**Hand-over note: customer visit, turbomolecular pump controller**

The customer builds turbomolecular pumps for etch and deposition tools. The rotor floats on magnetic bearings. They need its controller: a mains-powered box that floats the rotor, runs it up, brakes it and reports to the tool. They want 1,000 a year.

**The pump (fixed)**
- Five bearing axes with ten coils, 0 to 1 A each, and inductive position sensors.
- Three-phase brushless motor with Hall sensors, 48 V, 5 A.
- 48,000 rpm, with 20 kJ in the rotor.
- One 45-way rectangular plug.
- If the mains fails, the rotor must stay afloat until it is below 12,000 rpm. Its touchdown bearings take it from there.

**The site**
- 200 to 240 V, 500 W at most, on a C13 cord. The site's cord clip needs two M3 threads 40 mm apart.
- Mains switch at the rear, cutting both poles. It must be possible to secure it off, so that a knock can't turn it on.
- Tool wiring ends in lugs: six 12 V remote lines (M4), eighteen status and auxiliary lines (M3.5, with two more terminals spare), one earth (M4). The auxiliary lines include mains for a pump fan.
- Two boxes share a shelf in a 19-inch rack. Each gets 225 mm width, 125 mm height and 450 mm depth, over everything but the mating plugs. Cables from the box above hang down the rear.
- 8 kg at most; one technician lifts it.
- 0 to 40 °C, clean indoor air, IP20. Earth path under 0.1 ohm.
- Start, stop, reset and status at the front.
- Mains fuses changed without opening the box.
- Some tools will later want a 25-way serial link or other connectors, in the same case.

**Us**
Works cost should stay under €1,100. We are a sheet-metal and control-box shop. There is no money for moulds or hardened press dies, and one person builds each box with hand tools.

The designer's answer:

**What the pump and the rack ask for**

- Power: the motor takes 48 V × 5 A = 240 W. I allow the bearings 48 V × 0.5 A = 24 W. That makes 264 W before logic.
- Stopping: 20 kJ must leave the rotor. At about 70 W this takes 20,000 / 70 = 286 s, so braking is a heat load and not a pulse.
- Room: two boxes in 450 mm leave 225 mm each, and air must still get out of the sides.

**Design decisions**

1. **A bought 48 V switching supply.** It gives 350 W, which covers the 264 W with 86 W for logic. It weighs about 0.77 kg. A mains transformer of this rating weighs about 3.5 kg and would lift an estimated 6 kg box past 8 kg. Designing our own supply would also work against the cost aim.

2. **The rotor is the standby battery.** When the mains fails, the motor bridge generates and feeds the bearings. A battery would need a charger and regular replacement, while the rotor already holds 286 s of supply at 70 W. A blocking diode keeps this energy from running back into the supply.

3. **Braking into a resistor on the heat sink.** A 33 ohm resistor at 53 V takes 53² / 33 = 85 W, more than the 70 W that arrives. The sink is a 50 × 40 × 260 mm aluminium extrusion of 0.76 kg. With no air at all, a full stop warms it by 20 kJ / (0.76 kg × 0.9 kJ/kgK) = 29 K. A 70 °C cut-out in series with the resistor opens if a stuck brake transistor overheats the sink.

4. **Control boards over the supply.** The tray is 192.8 mm wide inside. The supply (115 mm) and the sink (50 mm) leave 27.8 mm, too little for a 135 × 70 mm board. Laying the three boards flat behind one another would add about 200 mm to a 360 mm case and break the 450 mm limit. They stand on 65 mm posts instead, which leaves 30.6 mm free above the supply for its own fan.

5. **One air path, front to sides.** A 60 mm fan behind the front panel blows along the sink. The fins point down, so the floor closes their five 5.5 mm channels. Air leaves through twelve 36 × 3 mm slots in each side of the cover. Two boxes in their bays stand 26 mm apart between covers, so the slots stay open.

6. **Low tray, deep cover.** The chassis walls stop at 50 mm. Full-height walls would hide the boards from hands and drivers and block the air slots, which start at 56 mm. The tray is 2 mm galvanised steel and carries everything; the cover is 0.8 mm steel and carries nothing. Bare zinc lets earth lugs bond without masking.

7. **A switch that can be secured off.** The two-pole breaker has tied handles that lift through 60° to close. A 1 mm steel guard slides on two screws. Moved down 8 mm and tightened, its tongue lies across the path of one handle, and the tie bar holds the other.

8. **Rear face by voltage.** Breaker, inlet and fuses sit on the left, with the filter close behind them. The pump socket sits on the right. Pump and remote wires are tied to a lacing bar behind the socket, away from the mains. The inlet is held by two hexagon posts 40 mm apart, whose M3 threads also take the cord clip. The 20-way block carries the pump fan's mains, and its screws alone would lie open. A clear cover with a bent floor closes it on two 28 mm posts, and only a screwdriver takes it off.

9. **Openings kept for later.** The rear panel has a 25-way D-sub cut-out and a 120 × 18 mm window, both closed by 1 mm plates. Two zinc-plated brackets share the larger plate's screws. One holds hanging cables 10 mm off the panel. The other puts a finger over a screw of the port cover, so that the screw can't work out.

10. **Power devices screwed down before soldering.** Nine TO-220 parts lie on the sink with their legs bent up through the motor board, 10 mm above. Holes of 7 mm in the board let a driver reach their screws, so each part seats flat before its legs are soldered.

**How each family is made at 1,000 a year**

- Chassis and rear panel: turret punched and bent. Drawn collars give thread depth, and four 4.4 mm embosses sink the supply's screw heads above the shelf.
- Cover, front panel, small plates, guard, brackets, lacing bar and PET labels: laser cut, and bent where needed. Both end panels share one flanged outline.
- Terminal covers: 1 mm polycarbonate, cut with a steel-rule die. The 20-way block's is then bent.
- Heat sink: extruded, sawn, drilled and tapped. A stock profile has to be found for it, as there is no money for an extrusion die.
- Earth post and the posts of the 12 V lines' cover: turned brass, nickelled.
- Six FR4 boards.
- Bought: supply, filter, breaker, inlet, fuse holders, terminal blocks, pump socket, fan, brake resistor, thermostats, power devices and fasteners.

**Order of assembly**

1. Press studs and standoffs into the chassis.
2. Fit the supply and filter.
3. Build sink, power devices, resistor and motor board as one unit, then screw it in from below.
4. Fit the interface board with its 20-way terminal block, then posts and lacing bar.
5. Dress the rear panel on the bench, slide it over the block and screw it on.
6. Wire the mains, earth and supply output.
7. Fit the three control boards.
8. Fit the front panel with fan and display, then plug and tie the remaining harnesses.
9. Trim on a reference pump, with the mains unplugged and a 48 V bench supply on the motor board. Close the cover, screw the clear one over the 20-way block, and test earth and insulation before mains is first connected.

**Check against the brief**

- Width 225 mm: met, 205.8 mm over the cover screws.
- Height 125 mm: met, 110 mm, which leaves 15 mm for any feet.
- Depth 450 mm: met, 396.8 mm from the screws of the 20-way block's cover to the fan screws.
- Mass 8 kg: estimated at 6 kg, to be weighed.
- 200 to 240 V, 500 W at most: rated 230 V and 400 W, to be tested at both ends of the range.
- Motor 48 V, 5 A and ten coils to 1 A: to be tested.
- Floating the rotor: to be tested on the pump. The loops have no notch filter or cross-feedback, so the rotor's bending modes are the main risk. These and its gyroscopic modes have to be worked out from the customer's rotor data before release, and the loops given the filters and cross-feedback they then need.
- Afloat to below 12,000 rpm: estimated to land near 9,600 rpm, to be tested. No sum shows this yet: the lowest speed at which the motor still feeds the bearings must be calculated from its voltage constant.
- 40 °C, including a full stop: to be tested. Without air the sink would end at 40 + 29 = 69 °C or more, above the 60 °C thermostat on it, so the fan has to run during a stop. The sink's temperature with that air is still to be calculated.
- Rear switch, cutting both poles and secured off: met. It takes a screwdriver and is not a padlock. The switch does not cut the pump fan's mains, which comes from the tool to the 20-way block. It stays live on the interface board. Missed there: an insulating shield over it, which must be added before release. Its outline, height and fixing have to be worked out around the board's parts and plugs, and the model doesn't have it yet.
- C13 cord, clip threads, 45-way socket, six M4, twenty M3.5 and one M4 earth terminal: met.
- Lug access: the lower row of the 20-way block is close to the shelf. Its lugs need the box at the shelf's edge or on feet, for which the floor has four M4 threads. The block's cover leaves 10.8 mm below the lower screws, so these lugs are bent back. Whether all twenty lugs fit under it is to be tested with the tool's wiring.
- IP20: met by the case, with slots of 4 mm at most. Met at the 20-way block by its cover, without which screws with fan mains on them would lie open. The cover leaves gaps of 7.4 mm at the end beside the fan terminals, 6 mm at its floor and 4 mm on top. The tip of a 12 mm test finger enters them by about 7, 5 and 2 mm, and the nearest fan terminals lie 11, 7 and 3 mm behind. The lugs on them hang down nearer to the end and floor gaps, so the fan's mains must be wired with lugs that have insulated barrels.
- Earth path 0.1 ohm: to be tested. Toothed washers cut through the cover's paint.
- Front controls: met, three keys and five lamps.
- Fuses from outside: met, two 10 A cartridges in bayonet caps.
- Later connectors: met, two covered openings.
- Hanging cables: held off only across the 68 mm of the bracket. The customer must tell us where they come down; if that is beside it, the bracket has to be longer.
- Cost €1,100: not costed; release needs a priced parts list and a build time. The bought supply, the shared panel outline and the absence of moulded parts of our own serve it.

design.py (build123d, millimetres) builds the pieces and their assembly, and ends with product, the parts list, where each made piece names the folder of its shop programs. Its other words: bodies: what moves as one, the first standing still; joins: how the copies of a body hold; joints: a tree, each at 0 in the pose drawn; holds_by: the pair that keeps a setting, or hand, or load; stops: copies that meet at the end of a range; order: each copy with the way it comes from, and how far; show: about six seconds of the product at work; comes_out: pulls right out; yearly: how many are made in a year; spec: the ratings, loads, sizes and flows of such a product; harnesses: wires and cables with their ends, holds and runs, cut to length. Part 1 of 2:

FILE: design.py
"""Control unit for a magnetically levitated turbomolecular pump. Its rear face lies on y = 0."""
from build123d import *


# Case
WIDTH, HEIGHT = 199, 110
DEPTH = 360
COVER_T, COVER_SKIRT, HEM = 0.8, 3, 3.4
HEM_RELIEF = 4  # the hems stop short of the corners to clear the punch
CHASSIS_T, CHASSIS_R, WALL_H, LIP_H = 2, 1.6, 50, 8
PANEL_T, PANEL_TOP, PANEL_FOOT = 1.5, 107.2, 8
CASE_PLAY, END_PLAY, LEAD_IN = 0.3, 1.2, 2  # room for coat and bending between cover, chassis and panels
WALL = COVER_T + CASE_PLAY
INSET = WALL + CHASSIS_T + CASE_PLAY
FIXING_PITCH = (150, 310)  # M4 threads in the floor for a shelf or feet; screws reach in 5 at most
SIDE_FLANGES, TOP_FLANGE, FLANGE_L, RELIEF = [(19, 71), (10, 58)], (62, 178), 22, 2
FLANGE_SCREW_Y, FLANGE_SCREW_Z = 14, (26, 42)
COVER_SCREWS = [(y, 42) for y in (50, DEPTH / 2 + 30, DEPTH - 50)]
OUTLETS, OUTLET_PITCH = (115, 74), 8  # air slots in both sides
M3_CLEAR, M3_LOOSE, M4_CLEAR, CLINCH_HOLE = 3.4, 4, 4.3, 4.2
SUNK_HEAD, SUNK_CONE, M3_SINK = 5.5, 6.3, 6.7  # ISO 7046 head, its cone run out to an edge, and the countersink
SUNK_BY = (M3_SINK - SUNK_CONE) / 2
COLLAR_H, CHASSIS_COLLAR_H = {2.5: 1, 3: 1.3}, 1  # drawn collars by thread
PITCH = {2.5: 0.45, 3: 0.5, 3.5: 0.6, 4: 0.7}
SEMS = {3: (5.5, 2.2, 6.2, 1.2), 4: (7, 2.6, 8, 1.8)}  # head diameter and height, washer diameter, both washers' thickness

# Rear face, as (x, z)
BREAKER, POLE, BREAKER_PITCH = (29.6, 82.7), 19, 42
BOSS_UP, BOSS_D, HANDLE_L, HANDLE_W, THROW = 5.6, 14.5, 15, 7.2, 60
BREAKER_TAB_PITCH, BREAKER_DEPTH, INLET_DEPTH, TAB_L, TAB_SEAT = 28, 38, 16, 8, 7.2
GUARD_SCREWS, GUARD_TRAVEL, GUARD_RISE = [(7, 77.7), (7, 87.7)], 8, 4
INLET, INLET_RIM, INLET_PITCH = (31, 40.3), (30, 22), 40
INLET_PINS = {"L": (-7, -2), "N": (7, -2), "PE": (0, 2)}  # IEC 60320 C14
INLET_FLOOR, LINE_PIN_L, EARTH_PIN_L = 2, 12, 15  # earth makes first and breaks last
FUSES, FUSE_D, FUSE_L, HOLDER_D, HOLDER_L = [(74.2, 43.8), (98.7, 43.8)], 6.3, 32, 12.5, 38
TB1, TB1_W, TB1_H, TB1_PITCH, TB1_OUT = (120, 17.8), 102.4, 18.4, 9.5, 24
TB1_TIERS = [(-TB1_PITCH / 4, 3.6, 18), (TB1_PITCH / 4, -5, 9)]  # middle of the row and height of its seats
TB1_FIXINGS = [(side * 55.8, side * 5.2) for side in (-1, 1)]
TB1_BASE_L, TB1_FLANGE_W, TB1_FLANGE_T, BLOCK_SCREW_REACH = 19, 119.6, 6, 7
OUTPUT_POST_L, OUTPUT_COVER_W, OUTPUT_COVER_FOOT, WIRE_GAP = 28, 119, 1, 6  # TB1's cover lies on its ears
TERMINAL_L, HOLDER_TAB, HOLDER_PLAY, D_FLAT = 6, 4.2, 0.3, 0.7
TB2, TB2_PITCH, TB2_SEAT, TB2_OUT, TB2_COVER = (91.5, 67.4), 11, 8, 15, (86, 17.6)
SOCKET, SOCKET_PITCH, SOCKET_SEAT, CONTACT_PITCH, ROW_PITCH, TAIL = (152.8, 43.9), 67, 5, 3.5, 5, 10
GUIDE_T = 1.6
EARTH_POST, EARTH_POST_D, EARTH_POST_L, EARTH_STUD_L, EARTH_WASHER_T = (187.5, 24.8), 7, 9, 13, 0.5
COVER_POST_D, COVER_POST_NECK, COVER_POST_STEP, COVER_POST_STUD, POST_SLOT = 8, 5.5, 4.5, 13, 1
COVER_POST_L = TB2_OUT - TB2_SEAT + 1
POST_CHAMFER, POST_SHANK, POST_BORE, POST_PILOT = 0.3, 1.3, {3: 4.8, 4: 6.8}, {3: 5.8, 4: 7.9}
PLATE_T, PLATE_R, BRACKET_T, BRACKET_R, LABEL_T = 1, 0.5, 1.5, 0.8, 0.2
BLANK, BLANK_SIZE, BLANK_PITCH = (119.2, 92.5), (145, 28.4), (135, 12)
PORT, PORT_PITCH = (166.7, 67.5), 47  # a spare D-sub 25 cut-out lies behind its cover
SWITCH_COVER, SWITCH_COVER_PITCH, OPTION_SWITCH = (30.3, 11.8), 43, (32, 13.8)
EAR_SCREW = (189.2, 12)

# Inside, as (x, y)
BOARD_T, STANDOFF_L = 1.6, 8
SUPPLY, SUPPLY_SIZE, SUPPLY_PITCH, EMBOSS_D, EMBOSS_H = (72.5, 247.5), (115, 215, 30), (50, 150), 14, 4.4
STRIP, STRIP_PITCH, STRIP_DEPTH, STRIP_FOOT, STRIP_SEAT = (-11.75, -99), 9.5, 17, 1.5, 18
FILTER, FILTER_PITCH, FILTER_L, FILTER_TAB_Z, FILTER_TAB_PITCH, FOOT_T = (72, 92), 64, 50, 22, 22, 2
EARTH_STUDS, LUG_T = [(17, 76), (85, 122), (130, 75), (112, 126)], 0.8
FLANGE_NUT_H, SPRING_WASHER_T, SPACER_BORE, INLET_STUD_L = 4.6, 0.9, 6, 10
SINK, SINK_SIZE, SINK_BASE, SINK_GAP, SINK_FIN_PITCH, SINK_FEET = (164, 197), (50, 260, 40), 6, 5.5, 8, (44, 210)
SINK_TAP = 8
RESISTOR, RESISTOR_PITCH, RESISTOR_H = (SINK[0], 93), (32, 35), 24
CUT_OUT, CUT_OUT_PITCH, CUT_OUT_H, CUT_OUT_EAR = (168, 127.5), 24, 11, 0.6
INVERTER, INVERTER_SIZE, ACCESS_D = (SINK[0], 232), (50, 190), 7
DEVICE_PITCH, DEVICE_HOLE, DEVICE_TAB, LEG_PITCH, SHORT_SPACER_L = 13.5, 16, 2.6, 2.54, 10
CARD_Y, CARD_SIZE, CARD_PITCH, TALL_SPACER_L = (135, 209, 283), (135, 70), (124, 59), 65  # 30 mm free over the supply's fan
INTERFACE, INTERFACE_SIZE, INTERFACE_PITCH = (WIDTH / 2, 35), (184, 60), (170, 44)
TB1_PIN_Y = (9, 16)
ANCHOR_T, ANCHOR_REACH, BAR_PITCH, BAR_W, BAR_SPACER_L, TIE_PITCH, TIE_SLOTS = 1.5, 9, 65, 9, 60, 8, 8

# Front face, as (x, z) seen from the front
FAN, FAN_SIZE, FAN_T, FAN_PITCH, GRILLE_PITCH = (38, 39), 60, 25, 50, 5.5
DISPLAY, DISPLAY_SIZE, DISPLAY_PITCH, KEY_TRAVEL = (135, 76), (80, 46), (70, 36), 0.3

UP = (Align.CENTER, Align.CENTER, Align.MIN)
DOWN = (Align.CENTER, Align.CENTER, Align.MAX)
CUT = Mode.SUBTRACT


def grid(dx, dy, nx=2, ny=2, at=(0, 0)):
    return [(at[0] + dx * (i - (nx - 1) / 2), at[1] + dy * (j - (ny - 1) / 2)) for i in range(nx) for j in range(ny)]


def row(pitch, count=2, at=(0, 0)):
    return grid(pitch, 0, count, 1, at)


def shifted(places, by):
    return [(x + by[0], y + by[1]) for x, y in places]


BREAKER_SCREWS = grid(POLE, BREAKER_PITCH, at=BREAKER)
INLET_POSTS = row(INLET_PITCH, at=INLET)
TB2_POSTS = row(7 * TB2_PITCH, at=TB2)
SOCKET_SCREWS = row(SOCKET_PITCH, at=SOCKET)
BLANK_SCREWS = grid(*BLANK_PITCH, at=BLANK)
PLATE_SCREWS = GUARD_SCREWS + row(PORT_PITCH, at=PORT) + row(SWITCH_COVER_PITCH, at=SWITCH_COVER)
PANEL_SCREWS = [*shifted(TB1_FIXINGS, TB1), EAR_SCREW]
FLANGE_SCREWS = [(y, z) for y in (FLANGE_SCREW_Y, DEPTH - FLANGE_SCREW_Y) for z in FLANGE_SCREW_Z]
SUPPLY_SCREWS = grid(*SUPPLY_PITCH, at=SUPPLY)
SUPPLY_TERMINALS = row(STRIP_PITCH, 9, STRIP)
FILTER_STUDS = row(FILTER_PITCH, at=FILTER)
FIXINGS = grid(*FIXING_PITCH, at=(WIDTH / 2, DEPTH / 2))
CARD_STUDS = [p for y in CARD_Y for p in grid(*CARD_PITCH, at=(SUPPLY[0], y))]
ANCHORED = [CARD_STUDS[k] for k in (0, 5, 2, 3)]
INTERFACE_HOLES = grid(*INTERFACE_PITCH) + [(-40, -INTERFACE_PITCH[1] / 2), (INTERFACE_PITCH[0] / 2 - BAR_PITCH, INTERFACE_PITCH[1] / 2)]
INTERFACE_POSTS = shifted(INTERFACE_HOLES, INTERFACE)
BAR_POSTS = [INTERFACE_POSTS[k] for k in (5, 3)]
BAR = (BAR_POSTS[0][0] + BAR_PITCH / 2, BAR_POSTS[0][1], STANDOFF_L + BOARD_T + BAR_SPACER_L)
TB1_PINS = [(x, TB1_PIN_Y[k % 2]) for k, (x, _) in enumerate(row(TB1_PITCH / 2, 20))]
TB1_SEATS = [(*p, z) for x, y, z in TB1_TIERS for p in row(TB1_PITCH, 10, (x, y))]
TB1_END_SEATS = [(side * (TB1_W / 2 - 2.5), y, z) for side, (_, y, z) in zip((1, -1), TB1_TIERS)]
TB1_PADS = [(TB1[0] + x - INTERFACE[0], y - INTERFACE[1]) for x, y in TB1_PINS]
DEVICES = grid(0, DEVICE_PITCH, 1, 9, (0, -9))  # diode, seven transistors, thermostat
DEVICE_LEGS = [grid(0, -LEG_PITCH, 1, 3, at)[::1 if at in DEVICES[1:-1] else 2] for at in DEVICES]
DEVICE_SCREWS = shifted(DEVICES, (DEVICE_HOLE, 0))
INVERTER_HOLES = grid(2 * DEVICE_HOLE, 178) + [(-DEVICE_HOLE, 11)]
RESISTOR_SCREWS, CUT_OUT_SCREWS = grid(*RESISTOR_PITCH, at=RESISTOR), row(CUT_OUT_PITCH, at=CUT_OUT)
SINK_HOLES = shifted(shifted(INVERTER_HOLES + DEVICE_SCREWS, INVERTER) + RESISTOR_SCREWS + CUT_OUT_SCREWS, (-SINK[0], -SINK[1]))
BREAKER_TABS, FILTER_TABS = grid(POLE, BREAKER_TAB_PITCH), grid(FILTER_L, FILTER_TAB_PITCH)
RESISTOR_TABS, CUT_OUT_TABS = grid(0, 14, 1), row(12)
EARTH_POST_OUTLINE = [(EARTH_POST_D / 2, 0), (EARTH_POST_D / 2, EARTH_POST_L - POST_CHAMFER), (EARTH_POST_D / 2 - POST_CHAMFER, EARTH_POST_L)]
COVER_POST_OUTLINE = [(COVER_POST_D / 2, 0), (COVER_POST_D / 2, COVER_POST_STEP), (COVER_POST_NECK / 2, COVER_POST_STEP),
                      (COVER_POST_NECK / 2, COVER_POST_L - POST_CHAMFER), (COVER_POST_NECK / 2 - POST_CHAMFER, COVER_POST_L)]
BUTTONS, BUTTON_LEGS, LAMPS = row(20, 3, (0, -10)), (12.5, 5), row(12, 5, (0, 15))
# Socket contacts: column, row and the slant of the slot
CONTACTS = sorted([(c, r, -52 * r) for c in range(16) for r in (-1, 1)]
                  + [(c + 2.5, 0, 90) for c in range(10)] + [(1, 0, 0), (13, 0, 90), (15, 0, 0)])
CONTACT_AT = [((c - 7.5) * CONTACT_PITCH, r * ROW_PITCH) for c, r, _ in CONTACTS]
POST_LUG_Y = PANEL_T + FLANGE_NUT_H
SUPPLY_Z = CHASSIS_T + EMBOSS_H
SINK_TOP = CHASSIS_T + SINK_SIZE[2]
INVERTER_Z = SINK_TOP + SHORT_SPACER_L
CARD_Z = CHASSIS_T + TALL_SPACER_L
CARD_TOP = CARD_Z + BOARD_T

# Nets on each connector, from pin 1
AXES, PHASES = ["X1", "Y1", "X2", "Y2", "Z"], ["U", "V", "W"]
MAGNETS = [axis + side for axis in AXES for side in "PN"]
RELAY_NETS = "AC_L AC_N FAN_L AC_N - - POWER_NO POWER_C ALARM_NO ALARM_C ALARM_NC BRAKE_NO NORM_NO BRAKE_C NORM_NC NORM_C ACC_NO ACC_C REMOTE_NO REMOTE_C".split()
NETS = {
    "supply": ["+48V", "GND"],
    "bus": ["VAUX", "-", "GND"],
    "motor": 2 * PHASES,  # two contacts a phase
    "brake": ["VBUS", "-", "-", "DUMP"],
    "fan": ["FAN_12V", "GND"],
    "drive": "+12V +12V GND GND PWM_U RUN_U PWM_V RUN_V PWM_W RUN_W BRAKE +5V AMPS VOLTS HOT SUPPLY".split(),
    "coils": [f"{magnet}_{end}" for magnet in MAGNETS for end in "AB"],
    "demands": [f"I_{magnet}" for magnet in MAGNETS] + ["GND", "LIFT", "GND", "GND"],
    "positions": ["+12V", "GND", "LIFT", "GND"] + [f"POS_{axis}" for axis in AXES] + ["GND"],
    "sensors": ["EXCITE_P", "EXCITE_N"] + [f"TAP_{axis}" for axis in AXES] + ["GND"],
    "feedback": "HALL_5V GND HALL_U HALL_V HALL_W PICKUP STATOR GND".split(),
    "serial": "+12V GND SCL SDA".split(),
    "display": "+5V GND SCL SDA".split(),
    "remote": "AUX_12V GND COMMON STOP START RESET".split(),
}


def folded(t, r, *middle):
    """Section of a sheet of thickness t, bent square to the inner radius r along its middle line."""
    points = [Vector(p) for p in middle]
    ways = [(b - a).normalized() for a, b in zip(points, points[1:])]
    halves = [Vector(-way.Y, way.X) * t / 2 for way in ways]
    mitres = [a + b for a, b in zip([Vector()] + halves, halves + [Vector()])]
    with BuildSketch() as section:
        Polygon(*[p - m for p, m in zip(points, mitres)], *[p + m for p, m in zip(points, mitres)][::-1], align=None)
        for corner, a, b in zip(points[1:], ways, ways[1:]):
            for side, radius in ((t / 2, r), (-t / 2, r + t)):
                fillet(section.vertices().sort_by_distance(corner + (b - a) * side)[0], radius)
    return section.sketch


def plate(size, t, holes=(), d=M3_CLEAR, corner=PLATE_R):
    with BuildPart() as flat:
        with BuildSketch():
            RectangleRounded(*size, corner)
            for at in holes:
                with Locations(at):
                    Circle(d / 2, mode=CUT)
        extrude(amount=t)
    return flat.part


def d_section(d):
    """The flat keeps a fuse holder or the earth post from turning in the panel"""
    with BuildSketch() as section:
        Circle(d / 2)
        split(bisect_by=Plane.YZ.offset(d / 2 - D_FLAT), keep=Keep.BOTTOM)
    return section.sketch


# Sheet metal

def make_chassis():
    t, start = CHASSIS_T, PANEL_T + HEM + END_PLAY
    wall, lip, side = WALL + t / 2, PANEL_T + t / 2, WALL + t + CHASSIS_R + 1.1
    with BuildPart() as chassis:
        with BuildSketch(Plane.XZ.offset(-start)):
            add(folded(t, CHASSIS_R, (wall, WALL_H), (wall, t / 2), (WIDTH - wall, t / 2), (WIDTH - wall, WALL_H)))
        extrude(amount=2 * start - DEPTH)
        with BuildSketch(Plane.YZ.offset(side)):
            add(folded(t, CHASSIS_R, (lip, LIP_H), (lip, t / 2), (DEPTH - lip, t / 2), (DEPTH - lip, LIP_H)))
        extrude(amount=WIDTH - 2 * side)
        with BuildSketch(Plane.XZ.offset(-PANEL_T)):  # ear for the rear panel
            with Locations(EAR_SCREW):
                Rectangle(8, 9)
        extrude(amount=-t)
        for z, mode in ((t, Mode.ADD), (0, CUT)):  # embosses sink the supply's screw heads
            with Locations(*[(x, y, z) for x, y in SUPPLY_SCREWS]):
                Cone(EMBOSS_D / 2 + EMBOSS_H, EMBOSS_D / 2, EMBOSS_H, align=UP, mode=mode)
        for places, d in ((SUPPLY_SCREWS, M4_CLEAR), (CARD_STUDS + FILTER_STUDS + EARTH_STUDS, 4), (INTERFACE_POSTS, CLINCH_HOLE)):
            with Locations(*places):
                Hole(d / 2)
        with Locations(*[below(*p) for p in grid(*SINK_FEET, at=SINK)], *sides(FLANGE_SCREWS, WALL)):
            Cone(M3_LOOSE / 2, M3_SINK / 2, (M3_SINK - M3_LOOSE) / 2, align=DOWN, mode=CUT)
            Hole(M3_LOOSE / 2, t)
        for d, collars in ((3, [*sides(COVER_SCREWS, WALL + t), rear(*EAR_SCREW, -PANEL_T - t)]), (4, [below(*p, t) for p in FIXINGS])):
            with Locations(*collars):
                Cylinder((d + t) / 2, CHASSIS_COLLAR_H, align=DOWN)
                Cylinder(d / 2, 2 * t, mode=CUT)
    return chassis.part


def make_cover():
    t, top = COVER_T, HEIGHT - COVER_T / 2
    with BuildSketch() as hem:
        with Locations((0, -1.5 * t)):
            Circle(1.5 * t)
            Circle(0.5 * t, mode=CUT)
        split(bisect_by=Plane.YZ, keep=Keep.BOTTOM)
        with Locations((HEM / 2, -2.5 * t)):
            Rectangle(HEM, t)
    hem_foot, hem_l = PANEL_FOOT + 0.3, HEIGHT - HEM_RELIEF - PANEL_FOOT - 0.3
    with BuildPart() as hems:
        for origin, along, length in (((HEM_RELIEF, PANEL_T, HEIGHT), (1, 0, 0), WIDTH - 2 * HEM_RELIEF),
                                      ((0, PANEL_T, hem_foot), (0, 0, 1), hem_l),
                                      ((WIDTH, PANEL_T, hem_foot + hem_l), (0, 0, -1), hem_l)):
            with BuildSketch(Plane(origin, (0, 1, 0), along)):
                add(hem.sketch)
            extrude(amount=length)
        mirror(about=Plane.XZ.offset(-DEPTH / 2))
    with BuildSketch() as relief:
        end = PANEL_T + END_PLAY
        Polygon((0, COVER_SKIRT), (end + LEAD_IN, COVER_SKIRT), (end, COVER_SKIRT + LEAD_IN), (end, hem_foot), (0, hem_foot), align=None)
        mirror(about=Plane.YZ)
    with BuildPart() as cover:
        with BuildSketch(Plane.XZ.offset(-PANEL_T)):
            add(folded(t, t, (t / 2, COVER_SKIRT), (t / 2, top), (WIDTH - t / 2, top), (WIDTH - t / 2, COVER_SKIRT)))
        extrude(amount=2 * PANEL_T - DEPTH)
        add(hems.part)
        with BuildSketch(Plane.YZ):
            with Locations(*COVER_SCREWS):
                Circle(M3_LOOSE / 2)
            with Locations(*row(OUTLET_PITCH, 12, OUTLETS)):
                SlotOverall(36, 3, rotation=90)
            with Locations((0, 0), (DEPTH, 0)):  # the skirts clear the panels' feet
                add(relief.sketch)
        extrude(amount=WIDTH, mode=CUT)
    return cover.part


def end_panel():
    """The flanged blank of both panels."""
    t, root = PANEL_T, 2.5 * PANEL_T
    (left0, left1), (right0, right1) = SIDE_FLANGES
    with BuildPart() as panel:
        with BuildSketch():
            Rectangle(WIDTH, PANEL_FOOT, align=Align.MIN)
            with Locations((INSET, 0)):
                Rectangle(WIDTH - 2 * INSET, PANEL_TOP, align=Align.MIN)
        extrude(amount=-t)
        for edge, length in ((Plane((INSET, left1, 0), (1, 0, 0), (0, -1, 0)), left1 - left0),
                             (Plane((WIDTH - INSET, right0, 0), (-1, 0, 0), (0, 1, 0)), right1 - right0),
                             (Plane((TOP_FLANGE[1], PANEL_TOP, 0), (0, -1, 0), (-1, 0, 0)), TOP_FLANGE[1] - TOP_FLANGE[0])):
            with Locations(edge.offset(length / 2)):
                Box(2 * root, 2 * t, length + 2 * RELIEF, mode=CUT)
            with BuildSketch(edge):
                add(folded(t, t, (root, -t / 2), (t / 2, -t / 2), (t / 2, -FLANGE_L)))
            extrude(amount=length)
    return panel.part


def flange_seats():
    """Screw places on the inside of a panel's side flanges."""
    return [Location((x, z, -FLANGE_SCREW_Y), (0, turn, 0))
            for x, turn in ((INSET + PANEL_T, 90), (WIDTH - INSET - PANEL_T, -90)) for z in FLANGE_SCREW_Z]


def make_rear_panel():
    windows = [(TB1, TB1_W + 2, TB1_H + 2.4), (OPTION_SWITCH, 23, 8)]
    windows += [(SOCKET, 59, 15), (TB2, 64, 7), (PORT, 39, 11), ((BLANK[0], BLANK[1] - 2), 120, 18)]
    holes = [(BREAKER_SCREWS + INLET_POSTS + PANEL_SCREWS, M3_CLEAR), (row(POLE, at=(BREAKER[0], BREAKER[1] + BOSS_UP)), BOSS_D + 0.5)]
    d_holes = [(FUSES, d_section(HOLDER_D + HOLDER_PLAY)), ([EARTH_POST], d_section(M4_CLEAR))]
    with BuildPart() as panel:
        add(end_panel())
        with BuildSketch():
            for at, w, h in windows:
                with Locations(at):
                    Rectangle(w, h)
            for places, d in holes:
                with Locations(*places):
                    Circle(d / 2)
            for places, hole in d_holes:
                with Locations(*places):
                    add(hole)
            with Locations(INLET):
                RectangleRounded(INLET_RIM[0] + 0.6, INLET_RIM[1] + 0.6, 4.3)
        extrude(amount=-PANEL_T, mode=CUT)
        for d, places in ((2.5, SOCKET_SCREWS), (3, PLATE_SCREWS + BLANK_SCREWS + TB2_POSTS)):
            with Locations(*[below(*p, -PANEL_T) for p in places], *(flange_seats() if d == 3 else [])):
                Cylinder((d + PANEL_T) / 2, COLLAR_H[d], align=UP)
                Cylinder(d / 2, 2 * PANEL_T, mode=CUT)
    return panel.part


def make_front_panel():
    with BuildPart() as panel:
        add(end_panel())
        with BuildSketch():
            for at, length in zip(row(GRILLE_PITCH, 10, FAN), (30, 42, 51, 55, 57, 57, 55, 51, 42, 30)):
                with Locations(at):
                    SlotOverall(length, 4, rotation=90)
            with Locations(FAN):  # cross bar
                Rectangle(FAN_SIZE, 3, mode=CUT)
            for at, places, d in ((FAN, grid(FAN_PITCH, FAN_PITCH), M4_CLEAR), (DISPLAY, grid(*DISPLAY_PITCH), CLINCH_HOLE),
                                  (DISPLAY, BUTTONS, 10), (DISPLAY, LAMPS, 5.8)):
                with Locations(at), Locations(*places):
                    Circle(d / 2)
        extrude(amount=-PANEL_T, mode=CUT)
        with Locations(*flange_seats()):
            Hole(CLINCH_HOLE / 2, PANEL_T)
    return panel.part


def make_breaker_guard():
    """Slides down over the handle's way; the origin is its lower screw."""
    t, joggle, foot, length = PLATE_T, 4.3, -7.7, 34.8
    with BuildPart() as guard:
        with BuildSketch(Plane.XZ.offset(-foot)):
            add(folded(t, t / 2, (-4.4, t / 2), (joggle, t / 2), (joggle, GUARD_RISE + t / 2), (24, GUARD_RISE + t / 2)))
        extrude(amount=-length)
        with BuildSketch() as outline:
            Polygon((-4.4, foot), (9, foot), (9, 19), (24, 19), (24, foot + length), (-4.4, foot + length), align=None)
            chamfer(outline.vertices().sort_by_distance((9, 19))[1:], 1)
            slot = GUARD_SCREWS[1][1] - GUARD_SCREWS[0][1] + GUARD_TRAVEL
            with Locations((0, slot / 2)):
                SlotOverall(slot + 3.1, M3_CLEAR, rotation=90, mode=CUT)
        extrude(amount=GUARD_RISE + t, mode=Mode.INTERSECT)
    return guard.part


def make_blanking_plate():
    return plate(BLANK_SIZE, PLATE_T, grid(*BLANK_PITCH))


def make_switch_cover():
    return plate((52.4, 21), PLATE_T, row(SWITCH_COVER_PITCH))


def make_port_cover():
    with BuildPart() as cover:
        with BuildSketch() as outline:
            Polygon((-27, -7.3), (8, -7.3), (8, -10.7), (28, -10.7), (28, 7.5), (-27, 7.5), align=None)
            fillet(outline.vertices(), 0.5)
            with Locations(*row(PORT_PITCH)):
                Circle(M3_CLEAR / 2, mode=CUT)
        extrude(amount=PLATE_T)
    return cover.part


def make_top_bracket():
    t, top, half = BRACKET_T, 15.4, 5.1
    with BuildPart() as bracket:
        with BuildSketch(Plane.YZ):
            add(folded(t, BRACKET_R, (-10, t / 2), (top - t / 2, t / 2), (top - t / 2, 9)))
        extrude(amount=half, both=True)
        with BuildSketch(Plane.XZ.offset(-top)):
            Polygon((-half, 3.5), (50.5, 3.5), (52.4, 5.5), (52.4, 9), (-15.2, 9), (-15.2, 7), align=None)
        extrude(amount=t)
        with Locations(*[(x, y, t) for x, y in grid(0, BLANK_PITCH[1], 1)]):
            CounterSinkHole(M3_LOOSE / 2, SUNK_CONE / 2, t, 90)
    return bracket.part


def make_side_bracket():
    t, half, foot, top = BRACKET_T, 4.8, -18.8, 11.2
    wall = half + BRACKET_R
    with BuildPart() as bracket:
        with BuildSketch() as outline:
            Polygon((-half, foot), (half, foot), (half, top), (-half, top), align=None)
            chamfer(outline.vertices().sort_by_distance((half, foot))[1:], 2)
            with Locations(*grid(0, BLANK_PITCH[1], 1)):
                Circle(M3_CLEAR / 2, mode=CUT)
        extrude(amount=t)
        with BuildSketch(Plane.XZ.offset(-foot)):
            add(folded(t, BRACKET_R, (0, t / 2), (wall + t / 2, t / 2), (wall + t / 2, 6.5)))
        extrude(amount=-10.6)
        with Locations((wall + t / 2, foot - 4, 6.5)):  # finger over the port cover's screw
            Box(t, 8, 2.7, align=DOWN)
    return bracket.part


def make_lacing_bar():
    """Wires to the rear panel's solder tails are tied to it, away from the mains"""
    with BuildPart() as bar:
        add(plate((BAR_PITCH + BAR_W, BAR_W), BRACKET_T, row(BAR_PITCH), corner=2))
        with BuildSketch(), Locations(*row(TIE_PITCH, TIE_SLOTS)):
            SlotOverall(5, 2, rotation=90)
        extrude(amount=BRACKET_T, mode=CUT)
    return bar.part


def make_terminal_cover():
    return plate(TB2_COVER, PLATE_T, row(7 * TB2_PITCH))


def make_output_cover():
    """Closes TB1 from behind and below; the wires leave between its floor and the panel."""
    t, floor = PLATE_T, OUTPUT_COVER_FOOT + PLATE_T / 2 - TB1[1]
    with BuildPart() as cover:
        with BuildSketch(Plane.YZ):
            add(folded(t, 2 * t, (TB1_H / 2, t / 2), (floor, t / 2), (floor, WIRE_GAP - OUTPUT_POST_L)))
        extrude(amount=OUTPUT_COVER_W / 2, both=True)
        with Locations(*TB1_FIXINGS):
            Hole(M3_CLEAR / 2)
    return cover.part


def make_voltage_label():
    return plate((30, 10), LABEL_T)


def make_input_label():
    return plate((67, 15.4), LABEL_T)


def make_output_label():
    return plate((TB1_W - 3, TB1_OUT - 1), LABEL_T)


# Machined pieces

def post(outline, stud, d):
    """A turned post with a threaded stud and a tapped top; its shoulder lies on z = 0."""
    r, top = d / 2, outline[-1][1]
    with BuildPart() as turned:
        with BuildSketch(Plane.XZ):
            Polygon((0, -stud), (r - 0.5, -stud), (r, 0.5 - stud), (r, 0), *outline, (0, top), align=None)
        revolve(axis=Axis.Z)
        with Locations((0, 0, top)):
            Hole(r, POST_BORE[d])
            Hole(r - PITCH[d] / 2, POST_PILOT[d])
    return turned.part


def make_earth_post():
    with BuildPart() as flatted:
        add(post(EARTH_POST_OUTLINE, EARTH_STUD_L, 4))
        with Locations((2, 0)):
            Box(2 * D_FLAT, 4, EARTH_STUD_L, align=DOWN, mode=CUT)
    return flatted.part


def make_cover_post():
    with BuildPart() as slotted:
        add(post(COVER_POST_OUTLINE, COVER_POST_STUD, 3))
        with Locations((0, 0, COVER_POST_L)):
            Box(COVER_POST_D, POST_SLOT, POST_SLOT, align=DOWN, mode=CUT)
    return slotted.part


def sink_section():
    width, _, height = SINK_SIZE
    with BuildSketch() as section:
        Rectangle(width, height, align=(Align.CENTER, Align.MIN))
        with Locations(*row(SINK_FIN_PITCH, 5)):
            SlotOverall(2 * (height - SINK_BASE), SINK_GAP, rotation=90, mode=CUT)
        fillet(section.vertices().group_by(Axis.Y)[0] + section.vertices().group_by(Axis.Y)[-1], 0.5)
    return section.sketch


def make_heat_sink():
    with BuildPart() as sink:
        with BuildSketch(Plane.XZ):
            add(sink_section())
        extrude(amount=SINK_SIZE[1] / 2, both=True)
        with Locations(*[(x, y, SINK_SIZE[2]) for x, y in SINK_HOLES]):
            Hole(1.5, SINK_TAP)
        with Locations(*[below(*p) for p in grid(*SINK_FEET)]):
            Hole(1.5, SINK_TAP)
            Hole(1.25, SINK_TAP + 1.5)
    return sink.part


# Circuit boards

def board(size, holes, d, *leads):
    with BuildPart() as bare:
        with BuildSketch():
            Rectangle(*size)
            for places, drill in ((holes, d), *leads):
                with Locations(*places):
                    Circle(drill / 2, mode=CUT)
        extrude(amount=BOARD_T)
    return bare.part


def make_inverter_board():
    return board(INVERTER_SIZE, INVERTER_HOLES, 3.2, (sum(DEVICE_LEGS, []), 1.2), (DEVICE_SCREWS, ACCESS_D))


def make_amplifier_board():
    return board(CARD_SIZE, grid(*CARD_PITCH), M4_CLEAR)


def make_levitation_board():
    return board(CARD_SIZE, grid(*CARD_PITCH), M4_CLEAR)


def make_sequence_board():
    return board(CARD_SIZE, grid(*CARD_PITCH), M4_CLEAR)


def make_interface_board():
    return board(INTERFACE_SIZE, INTERFACE_HOLES, M3_CLEAR, (TB1_PADS, 1.5))


def make_display_board():
    return board(DISPLAY_SIZE, grid(*DISPLAY_PITCH), 3.2, ([p for at in BUTTONS for p in grid(*BUTTON_LEGS, at=at)], 1.3),
                 ([p for at in LAMPS for p in row(LEG_PITCH, at=at)], 0.9))


# Bought units

def make_breaker():
    with BuildPart() as breaker:
        Box(2 * POLE, 49, BREAKER_DEPTH, align=DOWN)
        with Locations(*row(POLE, at=(0, BOSS_UP))):
            Cylinder(BOSS_D / 2, 3.5, align=UP)
            Box(7.4, 11, 11, mode=CUT)
        with Locations(*grid(POLE, BREAKER_PITCH)):
            Hole(1.5, 7)
        with Locations(*[(x, y, -BREAKER_DEPTH) for x, y in BREAKER_TABS]):
            Box(0.8, 6.3, TAB_L, align=DOWN)
    return breaker.part


def make_breaker_handle():
    with BuildPart() as handle:
        with BuildSketch(Plane.YZ):
            Circle(5)
            Rectangle(4, HANDLE_L, align=(Align.CENTER, Align.MIN))
            with Locations((0, HANDLE_L)):
                Circle(3.2)
                Circle(1, mode=CUT)
        extrude(amount=HANDLE_W / 2, both=True)
    return handle.part


def make_tie_bar():
    with BuildPart() as bar:
        Cylinder(2.9, POLE - HANDLE_W)
        Hole(1)
    return bar.part


def make_tie_rivet():
    with BuildPart() as rivet:
        Cylinder(2.2, 1.3, align=UP)
        fillet(rivet.edges().group_by(Axis.Z)[-1], 1.1)
        Cylinder(1, HANDLE_W + 5, align=DOWN)
    return rivet.part


def make_mains_inlet():
    """IEC 60320 C14, its flange behind the panel."""
    with BuildPart() as inlet:
        with BuildSketch():
            SlotCenterToCenter(INLET_PITCH, 9)
            RectangleRounded(32, 24, 4)
            with Locations(*row(INLET_PITCH)):
                Circle(M3_CLEAR / 2, mode=CUT)
        extrude(amount=-3)
        with BuildSketch():
            RectangleRounded(*INLET_RIM, 4)
        extrude(amount=2.5)
        Box(27, 19.6, INLET_DEPTH, align=DOWN)
        with BuildSketch(Plane.XY.offset(2.5)) as mouth:
            Polygon((-12.3, -8.3), (12.3, -8.3), (12.3, 3.3), (7.3, 8.3), (-7.3, 8.3), (-12.3, 3.3), align=None)
            fillet(mouth.vertices(), 2)
        extrude(amount=INLET_FLOOR - INLET_DEPTH - 2.5, mode=CUT)
        with Locations(*INLET_PINS.values()):
            Box(2, 4, INLET_DEPTH, align=DOWN, mode=CUT)
    return inlet.part


def make_inlet_pin(length):
    with BuildPart() as pin:
        Box(2, 4, INLET_FLOOR + length, align=UP)
        chamfer(pin.edges().group_by(Axis.Z)[-1], 0.6)
        Box(0.8, 6.3, TAB_L, align=DOWN)
    return pin.part


def make_fuse_holder():
    with BuildPart() as holder:
        Cylinder(7.7, 2.5, align=UP)
        chamfer(holder.edges().group_by(Axis.Z)[-1], 0.5)
        with BuildSketch():
            add(d_section(HOLDER_D))
        extrude(amount=-HOLDER_L)
        with Locations((0, 0, 2.5)):
            CounterBoreHole(4.5, 6.4, 1.5, FUSE_L + 4.5)
        with Locations((0, -HOLDER_TAB, -HOLDER_L), (0, HOLDER_TAB, -HOLDER_L)):
            Box(4.8, 0.8, TAB_L, align=DOWN)
        with Locations((0, 0, -HOLDER_L)):  # barrier between the tabs
            Box(10, 1, TAB_L, align=DOWN)
    return holder.part


def make_fuse_cap():
    with BuildPart() as cap:
        Cylinder(6.25, 2, align=UP)
        Cylinder(4.4, 14, align=DOWN)
        with Locations((0, 0, -3)):
            Cylinder(FUSE_D / 2, FUSE_L, align=DOWN, mode=CUT)
        with BuildSketch(Plane.XY.offset(2)):
            Rectangle(7.5, 1)
            for start in (48, 228):
                SlotArc(Edge.make_circle(5, start_angle=start, end_angle=start + 84), 0.8)
        extrude(amount=-1.2, mode=CUT)
    return cap.part


def make_fuse():
    with BuildPart() as fuse:
        Cylinder(FUSE_D / 2, FUSE_L, align=DOWN)
    return fuse.part


def make_block_base():
    """The fixed half of TB1: screwed to the panel by its flange, soldered to the interface board"""
    top, seat = TB1_H / 2, STANDOFF_L + BOARD_T - TB1[1]
    with BuildPart() as base:
        with Locations(below(0, (top + seat) / 2, -PANEL_T)):
            Box(TB1_W, top - seat, TB1_BASE_L - PANEL_T, align=UP)
            add(plate((TB1_FLANGE_W, top - seat), TB1_FLANGE_T, corner=3))
        with Locations(*[p[:2] for p in TB1_FIXINGS + TB1_END_SEATS]):
            Cylinder(1.5, BLOCK_SCREW_REACH + 1, align=DOWN, mode=CUT)
        with Locations(*[Location((x, seat, -y), (90, 0, 0)) for x, y in TB1_PINS]):
            Box(0.9, 0.9, 3.2, align=UP)
    return base.part


def make_output_block():
    """The plug-in half of TB1: two tiers of ten terminals, held on the base by its two end screws."""
    top, end = TB1_H / 2, TB1_W / 2 - 0.8
    with BuildPart() as block:
        with BuildSketch(Plane.YZ):
            upper, lower = TB1_TIERS[0][2], TB1_TIERS[1][2]
            Polygon((-top, -PANEL_T), (top, -PANEL_T), (top, TB1_OUT), (top - 1.4, TB1_OUT), (top - 1.4, upper), (-0.6, upper),
                    (-0.6, lower), (-top, lower), align=None)
        extrude(amount=TB1_W / 2, both=True)
        with Locations((TB1_W / 2, top, TB1_OUT)):  # the upper end screw lies in a pocket
            Box(6, 10.3, TB1_OUT, align=Align.MAX)
        with Locations(TB1_END_SEATS[0]):
            Cylinder(2.7, TB1_OUT, align=UP, mode=CUT)
        for (x, y, z), side, height in zip(TB1_TIERS, (1, -1), (10.3, 9)):  # barriers
            with Locations(*row(TB1_PITCH, 10, (x + side * TB1_PITCH / 2, side * (top - height / 2)))):
                Box(1.6, height, z + 6, align=UP)
        for x, y in ((-end, top - 5.6), (end, 5.2 - top)):  # slotted ears for a snap-on cover
            with Locations((x, y)):
                Box(1.6, 2 * (top - abs(y)), TB1_OUT + 4, align=UP)
            with Locations((x, y, TB1_OUT + 1.5)):
                Box(1.6, 5, 1.4, mode=CUT)
        chamfer(block.edges().filter_by(Axis.X).group_by(Axis.Z)[-1], 0.8)
        with Locations((2 - end, 0.7 - top)):
            Box(5.6, 1.4, lower + 7, align=UP)
        with Locations(*TB1_SEATS):
            Cylinder(1.75, TERMINAL_L + 1, align=DOWN, mode=CUT)
        with Locations(*TB1_END_SEATS):
            Cylinder(1.6, TB1_OUT, align=DOWN, mode=CUT)
    return block.part


def make_input_block():
    """TB2: six feed-through terminals between barriers."""
    with BuildPart() as block:
        with Locations(*row(TB2_PITCH, 7)):
            Box(1.8, 16.6, TB2_OUT, align=UP)
        fillet(block.edges().filter_by(Axis.X).group_by(Axis.Z)[-1], 2)
        Box(86, 13, TB2_SEAT, align=UP)
        with Locations(*row(7 * TB2_PITCH)):
            Hole(M3_CLEAR / 2)
        Box(62, 6, 3, align=DOWN)
        with Locations(*row(TB2_PITCH, 6)):
            Box(3, 0.8, TAIL, align=DOWN)
            with Locations((0, 0, TB2_SEAT)):
                Hole(2, TERMINAL_L + 1)
    return block.part


def make_pump_socket():
    with BuildPart() as socket:
        with Locations((0, 0, GUIDE_T)):
            add(plate((73, 16.4), 9.8, corner=2))
            Box(59, 16.4, 12 - GUIDE_T, align=UP)
        Box(58, 14, 10)
        with BuildSketch(Plane.XY.offset(SOCKET_SEAT)):
            with Locations(*row(SOCKET_PITCH + 4)):
                RectangleRounded(10, 6, 1)
        extrude(amount=7, mode=CUT)
        with Locations(*row(SOCKET_PITCH)):
            Hole(1.45)
        with BuildSketch(Plane.XY.offset(12)):
            with Locations(*[Location(at, slant) for at, (_, _, slant) in zip(CONTACT_AT, CONTACTS)]):
                Circle(1)
                Rectangle(3.9, 0.8)
        extrude(amount=-8, mode=CUT)
        with Locations(*CONTACT_AT):
            Box(2, 0.6, TAIL, align=DOWN)
    return socket.part


def make_socket_guide():
    with BuildPart() as guide:
        with BuildSketch(Plane.XZ) as outline:
            Rectangle(62.4, 14, align=(Align.CENTER, Align.MIN))
            with Locations((-8.4, 14)):  # keyway
                Rectangle(14.4, 14, mode=CUT)
            fillet(outline.vertices().group_by(Axis.Y)[-1], 2)
        extrude(amount=10.2, both=True)
        with Locations((0, 0, GUIDE_T)):
            Box(63, 20.4 - 2 * GUIDE_T, 14, align=UP, mode=CUT)
        Box(58.4, 14.4, GUIDE_T, align=UP, mode=CUT)
    return guide.part


def make_power_supply():
    width, length, height = SUPPLY_SIZE
    with BuildPart() as supply:
        Box(width, length, STRIP_FOOT, align=UP)
        with Locations((0, STRIP_DEPTH / 2)):
            Box(width, length - STRIP_DEPTH, height, align=UP)
        with BuildSketch(Plane.XY.offset(height)):  # vents and fan
            with Locations(*grid(10, 44, 9, 2, (0, -30))):
                Rectangle(4, 36)
            with Locations((0, 69.5)):
                Circle(30)
                Circle(13, mode=CUT)
        extrude(amount=-1, mode=CUT)
        with Locations(*grid(*SUPPLY_PITCH)):
            Cylinder(2, 4, align=UP, mode=CUT)
    return supply.part


def make_supply_terminal_strip():
    with BuildPart() as strip:
        Box(9 * STRIP_PITCH, STRIP_DEPTH, STRIP_SEAT - 2.5, align=UP)
        with Locations(*row(STRIP_PITCH, 10)):
            Box(1.5, STRIP_DEPTH, STRIP_SEAT + 5.5, align=UP)
        with Locations(*row(STRIP_PITCH, 9)):
            Cylinder(3.3, STRIP_SEAT, align=UP)
    return strip.part


def make_mains_filter():
    with BuildPart() as can:
        add(plate((FILTER_PITCH + 10, 14), FOOT_T, row(FILTER_PITCH), M4_CLEAR, 4))
        add(plate((FILTER_L, 36), 29, corner=3))
    return can.part


def make_filter_terminal():
    with BuildPart() as terminal:
        Box(1, 6, 10, align=(Align.MIN, Align.CENTER, Align.CENTER))
        Box(TAB_L, 0.8, 6.3, align=(Align.MIN, Align.CENTER, Align.CENTER))
    return terminal.part


def make_brake_resistor():
    with BuildPart() as resistor:
        add(plate((42, 50), FOOT_T, grid(*RESISTOR_PITCH)))
        Box(20, 50, RESISTOR_H, align=UP)
        with Locations(*[(0, 0, z) for z in range(10, RESISTOR_H, 4)]):
            Box(24, 50, 2)
        with Locations(*RESISTOR_TABS):
            Box(0.8, 6.3, RESISTOR_H + TAB_L, align=UP)
    return resistor.part


def make_brake_thermostat():
    with BuildPart() as cut_out:
        add(plate((CUT_OUT_PITCH + 8, 8), CUT_OUT_EAR, row(CUT_OUT_PITCH), corner=3))
        Cylinder(8.5, 2, align=UP)
        Cylinder(7.5, CUT_OUT_H, align=UP)
        with Locations(*CUT_OUT_TABS):
            Box(0.8, 6.3, CUT_OUT_H + TAB_L, align=UP)
    return cut_out.part


def make_fan_frame():
    with BuildPart() as frame:
        with Locations((0, 0, 0), (0, 0, FAN_T - 4)):
            add(plate((FAN_SIZE, FAN_SIZE), 4, grid(FAN_PITCH, FAN_PITCH), M4_CLEAR, 4))
        Cylinder(FAN_SIZE / 2 - 0.2, FAN_T, align=UP)
        Hole(FAN_SIZE / 2 - 1.5)
        Cylinder(15.5, 3, align=UP)
        with PolarLocations(22, 3, 90):
            Box(14.5, 3.8, 3, align=UP)
    return frame.part


def make_fan_rotor():
    with BuildPart() as rotor:
        with Locations((0, 0, 3.4)):
            Cylinder(15.5, 21, align=UP)
        with Locations((0, 0, 14)), PolarLocations(20, 7):
            Box(13, 22, 1, rotation=(50, 0, 0))
    return rotor.part


def make_power_device(legs):
    """Insulated TO-220 lying on the sink, its legs bent up at the origin"""
    with BuildPart() as device:
        with BuildSketch(Plane.XZ):
            Polygon((3.4, 0), (19.3, 0), (19.3, DEVICE_TAB), (12.6, DEVICE_TAB), (12.6, 4.7), (3.4, 4.7), align=None)
        extrude(amount=5, both=True)
        with Locations((DEVICE_HOLE, 0)):
            Hole(1.6)
        with BuildSketch(*[Plane.XZ.offset(k * LEG_PITCH) for k in legs]):
            add(folded(0.5, 0.5, (4, 2.8), (0, 2.8), (0, SHORT_SPACER_L + 3)))
        extrude(amount=0.4, both=True)
    return device.part


def make_key_switch():
    with BuildPart() as switch:
        Box(12, 12, 3.5, align=UP)
        with Locations((0, 0, 3.5)):
            Hole(3.5, 1.3)
        with Locations(*[(x, y, -1) for x, y in grid(*BUTTON_LEGS)]):
            Box(0.6, 1, 4.6)
    return switch.part


def make_key_button():  # flush with the panel
    with BuildPart() as button:
        with Locations((0, 0, 2.7)):
            Cylinder(3.4, STANDOFF_L - 2.7, align=UP)
        chamfer(button.edges().group_by(Axis.Z)[-1], 0.2)
    return button.part


def make_lamp():
    with BuildPart() as lamp:
        Cylinder(2.5, 8.6, align=UP)
        fillet(lamp.edges().group_by(Axis.Z)[-1], 2.4)
        Cylinder(2.9, 1, align=UP)
        with Locations(*row(LEG_PITCH)):
            Box(0.5, 0.5, 4, align=DOWN)
    return lamp.part


def make_tie_anchor():
    with BuildPart() as anchor:
        with Locations((4, 0)):
            Box(17, 9, ANCHOR_T, align=UP)
        Hole(M4_CLEAR / 2)
        with Locations((ANCHOR_REACH, 0, ANCHOR_T)):
            Box(5, 9, 3, align=UP)
            Box(5, 4, 1.6, align=UP, mode=CUT)
    return anchor.part


# Fasteners

def cross_recess(d):
    with BuildPart() as recess:
        with BuildSketch(Plane.XZ, Plane.YZ):
            Polygon((-0.3 * d, 0), (-0.1 * d, -0.25 * d), (0.1 * d, -0.25 * d), (0.3 * d, 0), align=None)
        extrude(amount=0.075 * d, both=True)
    return recess.part


def make_screw(d, length, head_d, head_h):
    with BuildPart() as screw:
        Cylinder(head_d / 2, head_h, align=UP)
        fillet(screw.edges().group_by(Axis.Z)[-1], 0.18 * head_d)
        with Locations((0, 0, head_h)):
            add(cross_recess(head_d), mode=CUT)
        Cylinder(d / 2, length, align=DOWN)
    return screw.part


def make_sems(d, length):
    """Pan head screw with captive spring and plain washers."""
    head_d, head_h, washer_d, washers = SEMS[d]
    with BuildPart() as screw:
        with Locations((0, 0, washers)):
            add(make_screw(d, length, head_d, head_h))
        Cylinder(head_d / 2 - 0.2, washers, align=UP)
        Cylinder(washer_d / 2, 0.4 * washers, align=UP)
    return screw.part


def make_sunk_screw(length):
    with BuildPart() as screw:
        Cone(1.5, SUNK_CONE / 2, SUNK_CONE / 2 - 1.5, align=DOWN)
        Cylinder(SUNK_HEAD / 2, length, align=DOWN, mode=Mode.INTERSECT)
        Cylinder(1.5, length, align=DOWN)
        add(cross_recess(SUNK_HEAD), mode=CUT)
    return screw.part


def make_terminal(d, head_d, washer, corner):
    """A terminal screw with its captive clamping washer."""
    with BuildPart() as terminal:
        add(plate((washer, washer), 1, corner=corner))
        with Locations((0, 0, 1)):
            add(make_screw(d, TERMINAL_L + 1, head_d, 2.4))
    return terminal.part


def make_hexagon(d, flats, length, stud=0):
    """A nut, or a spacer with or without a stud."""
    with BuildPart() as hexagon:
        with BuildSketch():
            RegularPolygon(flats / 2, 6, major_radius=False, rotation=30)
        extrude(amount=length)
        with Locations((0, 0, length)):
            Hole(d / 2, SPACER_BORE if stud else length)
        if stud:
            Cylinder(d / 2, stud, align=DOWN)
    return hexagon.part


def make_flange_nut():  # the teeth under the flange are left off
    with BuildPart() as nut:
        add(make_hexagon(4, 7, FLANGE_NUT_H))
        Cylinder(5, 0.8, align=UP)
        Hole(2)
    return nut.part


def make_lock_nut():
    with BuildPart() as nut:
        add(make_hexagon(3, 5.5, 2.4))
        Cylinder(2.5, 4, align=UP)
        Hole(1.5)
    return nut.part


def make_washer(bore, d, t):  # a spring washer is pressed flat and without its split
    with BuildPart() as washer:
        Cylinder(d / 2, t, align=UP)
        Hole(bore / 2)
    return washer.part


def make_pressed(d, length, bore=0, shank=0):
    """A self-clinching stud, standoff or nut."""
    with BuildPart() as pressed:
        Cylinder(d / 2, length, align=UP)
        if shank:
            Cylinder(CLINCH_HOLE / 2, shank, align=DOWN)
        if bore:
            Hole(bore / 2)
    return pressed.part


# Places: each has its z pointing out of the face that it lies on

def rear(x=0, z=0, out=0):
    return Location((x, -out, z), (90, 0, 0))


def front(x=0, z=0, out=0):
    return Location((WIDTH, DEPTH, 0), (0, 0, 180)) * rear(x, z, out)


def below(x, y, z=0):
    return Location((x, y, z), (180, 0, 0))


def sides(places, inset=0):
    return [Location((x, y, z), (0, turn, 0)) for x, turn in ((inset, -90), (WIDTH - inset, 90)) for y, z in places]


if __name__ == "__main__":
    m3, m3_short, m3_long, m4 = make_sems(3, 8), make_sems(3, 6), make_sems(3, 10), make_sems(4, 10)
    sunk, sink_screw, fan_screw = make_sunk_screw(6), make_sunk_screw(8), make_sems(4, 12)
    supply_screw, socket_screw = make_screw(4, 6, 8, 3.1), make_screw(2.5, 8, 5, 2.1)
    flange_nut, spring_washer = make_flange_nut(), make_washer(4.1, 7.6, SPRING_WASHER_T)
    m3_nut, m4_nut, holder_nut = make_lock_nut(), make_hexagon(4, 7, 3.2), make_hexagon(HOLDER_D, 16, 3)
    inlet_post, tall_spacer = make_hexagon(3, 5.5, 8, INLET_STUD_L), make_hexagon(4, 7, TALL_SPACER_L)
    short_spacer, bar_spacer = make_hexagon(3, 5.5, SHORT_SPACER_L, 6), make_hexagon(3, 5.5, BAR_SPACER_L, 6)
    output_post = make_hexagon(3, 5.5, OUTPUT_POST_L, 6)
    stud, standoff, clinch_nut = make_pressed(4, 10), make_pressed(CLINCH_HOLE, STANDOFF_L, 3), make_pressed(6.3, 1.5, 3, 0.9)
    output_screw, input_screw = make_terminal(3.5, 6.4, 7.2, 0.5), make_terminal(4, 7, 8.2, 4)
    upper_screw, lower_screw = (make_screw(3, z + BLOCK_SCREW_REACH, 5, 2.2) for _, _, z in TB1_END_SEATS)
    holder, cap, fuse, pin = make_fuse_holder(), make_fuse_cap(), make_fuse(), make_inlet_pin(LINE_PIN_L)
    cover_post, device, anchor = make_cover_post(), make_power_device((-1, 0, 1)), make_tie_anchor()
    switch, button, lamp = make_key_switch(), make_key_button(), make_lamp()
    handle, rivet, bushing = make_breaker_handle(), make_tie_rivet(), make_filter_terminal()
    pivot = rear(BREAKER[0], BREAKER[1] + BOSS_UP, -PANEL_T) * Rot(THROW / 2, 0, 0)

    inlet, sink = rear(*INLET, -PANEL_T), Pos(*INVERTER, SINK_TOP)
    fan, display = front(*FAN, -PANEL_T - FAN_T), front(*DISPLAY, -STANDOFF_L)
    assembly = Compound(children=[
        Location() * make_chassis(),  # Chassis-1
        Location() * make_cover(),  # Cover-1
        rear() * make_rear_panel(),  # Rear panel-1
        front() * make_front_panel(),  # Front panel-1
        rear(*GUARD_SCREWS[0]) * make_breaker_guard(),  # Breaker guard-1
        rear(*BLANK) * make_blanking_plate(),  # Blanking plate-1
        rear(*PORT) * make_port_cover(),  # Port cover-1
        rear(*SWITCH_COVER) * make_switch_cover(),  # Switch cover-1
        rear(*SWITCH_COVER, PLATE_T) * make_voltage_label(),  # Voltage label-1
        rear(BLANK_SCREWS[0][0], BLANK[1], PLATE_T) * make_top_bracket(),  # Top bracket-1
        rear(BLANK_SCREWS[2][0], BLANK[1], PLATE_T) * make_side_bracket(),  # Side bracket-1
        *[rear(*p, PLATE_T) * m3 for p in PLATE_SCREWS],  # Plate screw
        *[rear(*p, PLATE_T + BRACKET_T) * m3 for p in BLANK_SCREWS[2:]],  # Plate screw
        *[rear(*p, PLATE_T + BRACKET_T) * sunk for p in BLANK_SCREWS[:2]],  # Bracket screw
        rear(*BREAKER, -PANEL_T) * make_breaker(),  # Breaker-1
        *[pivot * Pos(*p) * handle for p in row(POLE)],  # Breaker handle
        pivot * Location((0, 0, HANDLE_L), (0, 90, 0)) * make_tie_bar(),  # Tie bar-1
        *[pivot * Location((s * (POLE + HANDLE_W) / 2, 0, HANDLE_L), (0, s * 90, 0)) * rivet for s in (-1, 1)],  # Tie rivet
        *[rear(*p) * m3 for p in BREAKER_SCREWS],  # Breaker screw
        inlet * make_mains_inlet(),  # Mains inlet-1
        *[inlet * Pos(*INLET_PINS[name], -INLET_DEPTH) * pin for name in "LN"],  # Inlet pin
        inlet * Pos(*INLET_PINS["PE"], -INLET_DEPTH) * make_inlet_pin(EARTH_PIN_L),  # Inlet earth pin-1
        *[rear(*p) * inlet_post for p in INLET_POSTS],  # Inlet post
        *[inlet * below(*p, -3) * m3_nut for p in row(INLET_PITCH)],  # Inlet nut
        *[rear(*p) * holder for p in FUSES],  # Fuse holder
        *[rear() * below(*p, -PANEL_T) * holder_nut for p in FUSES],  # Holder nut
        *[rear(*p, 1) * cap for p in FUSES],  # Fuse cap
        *[rear(*p, -2) * fuse for p in FUSES],  # Fuse
        rear(*TB1) * make_block_base(),  # Block base-1
        rear(*TB1) * make_output_block(),  # Output block-1
        *[rear(*TB1) * Pos(*p) * output_screw for p in TB1_SEATS],  # Output screw
        rear(*TB1) * Pos(*TB1_END_SEATS[0]) * upper_screw,  # Upper block screw-1
        rear(*TB1) * Pos(*TB1_END_SEATS[1]) * lower_screw,  # Lower block screw-1
        Pos(TB1[0], -TB1_OUT / 2, TB1[1] + TB1_H / 2) * make_output_label(),  # Output label-1
        rear(*TB2) * make_input_block(),  # Input block-1
        *[rear(*p, TB2_SEAT) * input_screw for p in row(TB2_PITCH, 6, TB2)],  # Input screw
        *[rear(*p, TB2_SEAT) * cover_post for p in TB2_POSTS],  # Cover post
        rear(*TB2, TB2_SEAT + COVER_POST_L) * make_terminal_cover(),  # Terminal cover-1
        rear(*TB2, TB2_SEAT + COVER_POST_L + PLATE_T) * make_input_label(),  # Input label-1
        *[rear(*p, TB2_SEAT + COVER_POST_L + PLATE_T) * m3_short for p in TB2_POSTS],  # Post screw
        *[rear(*p) * output_post for p in PANEL_SCREWS[:2]],  # Output post
        rear(*TB1, OUTPUT_POST_L) * make_output_cover(),  # Output cover-1
        *[rear(*p, OUTPUT_POST_L + PLATE_T) * m3_short for p in PANEL_SCREWS[:2]],  # Post screw
        rear(*SOCKET) * make_pump_socket(),  # Pump socket-1
        rear(*SOCKET) * make_socket_guide(),  # Socket guide-1
        *[rear(*p, SOCKET_SEAT) * socket_screw for p in SOCKET_SCREWS],  # Socket screw
        rear(*EARTH_POST) * make_earth_post(),  # Earth post-1
        rear(*EARTH_POST, EARTH_POST_L) * make_washer(M4_CLEAR, 8, EARTH_WASHER_T),  # Earth washer-1
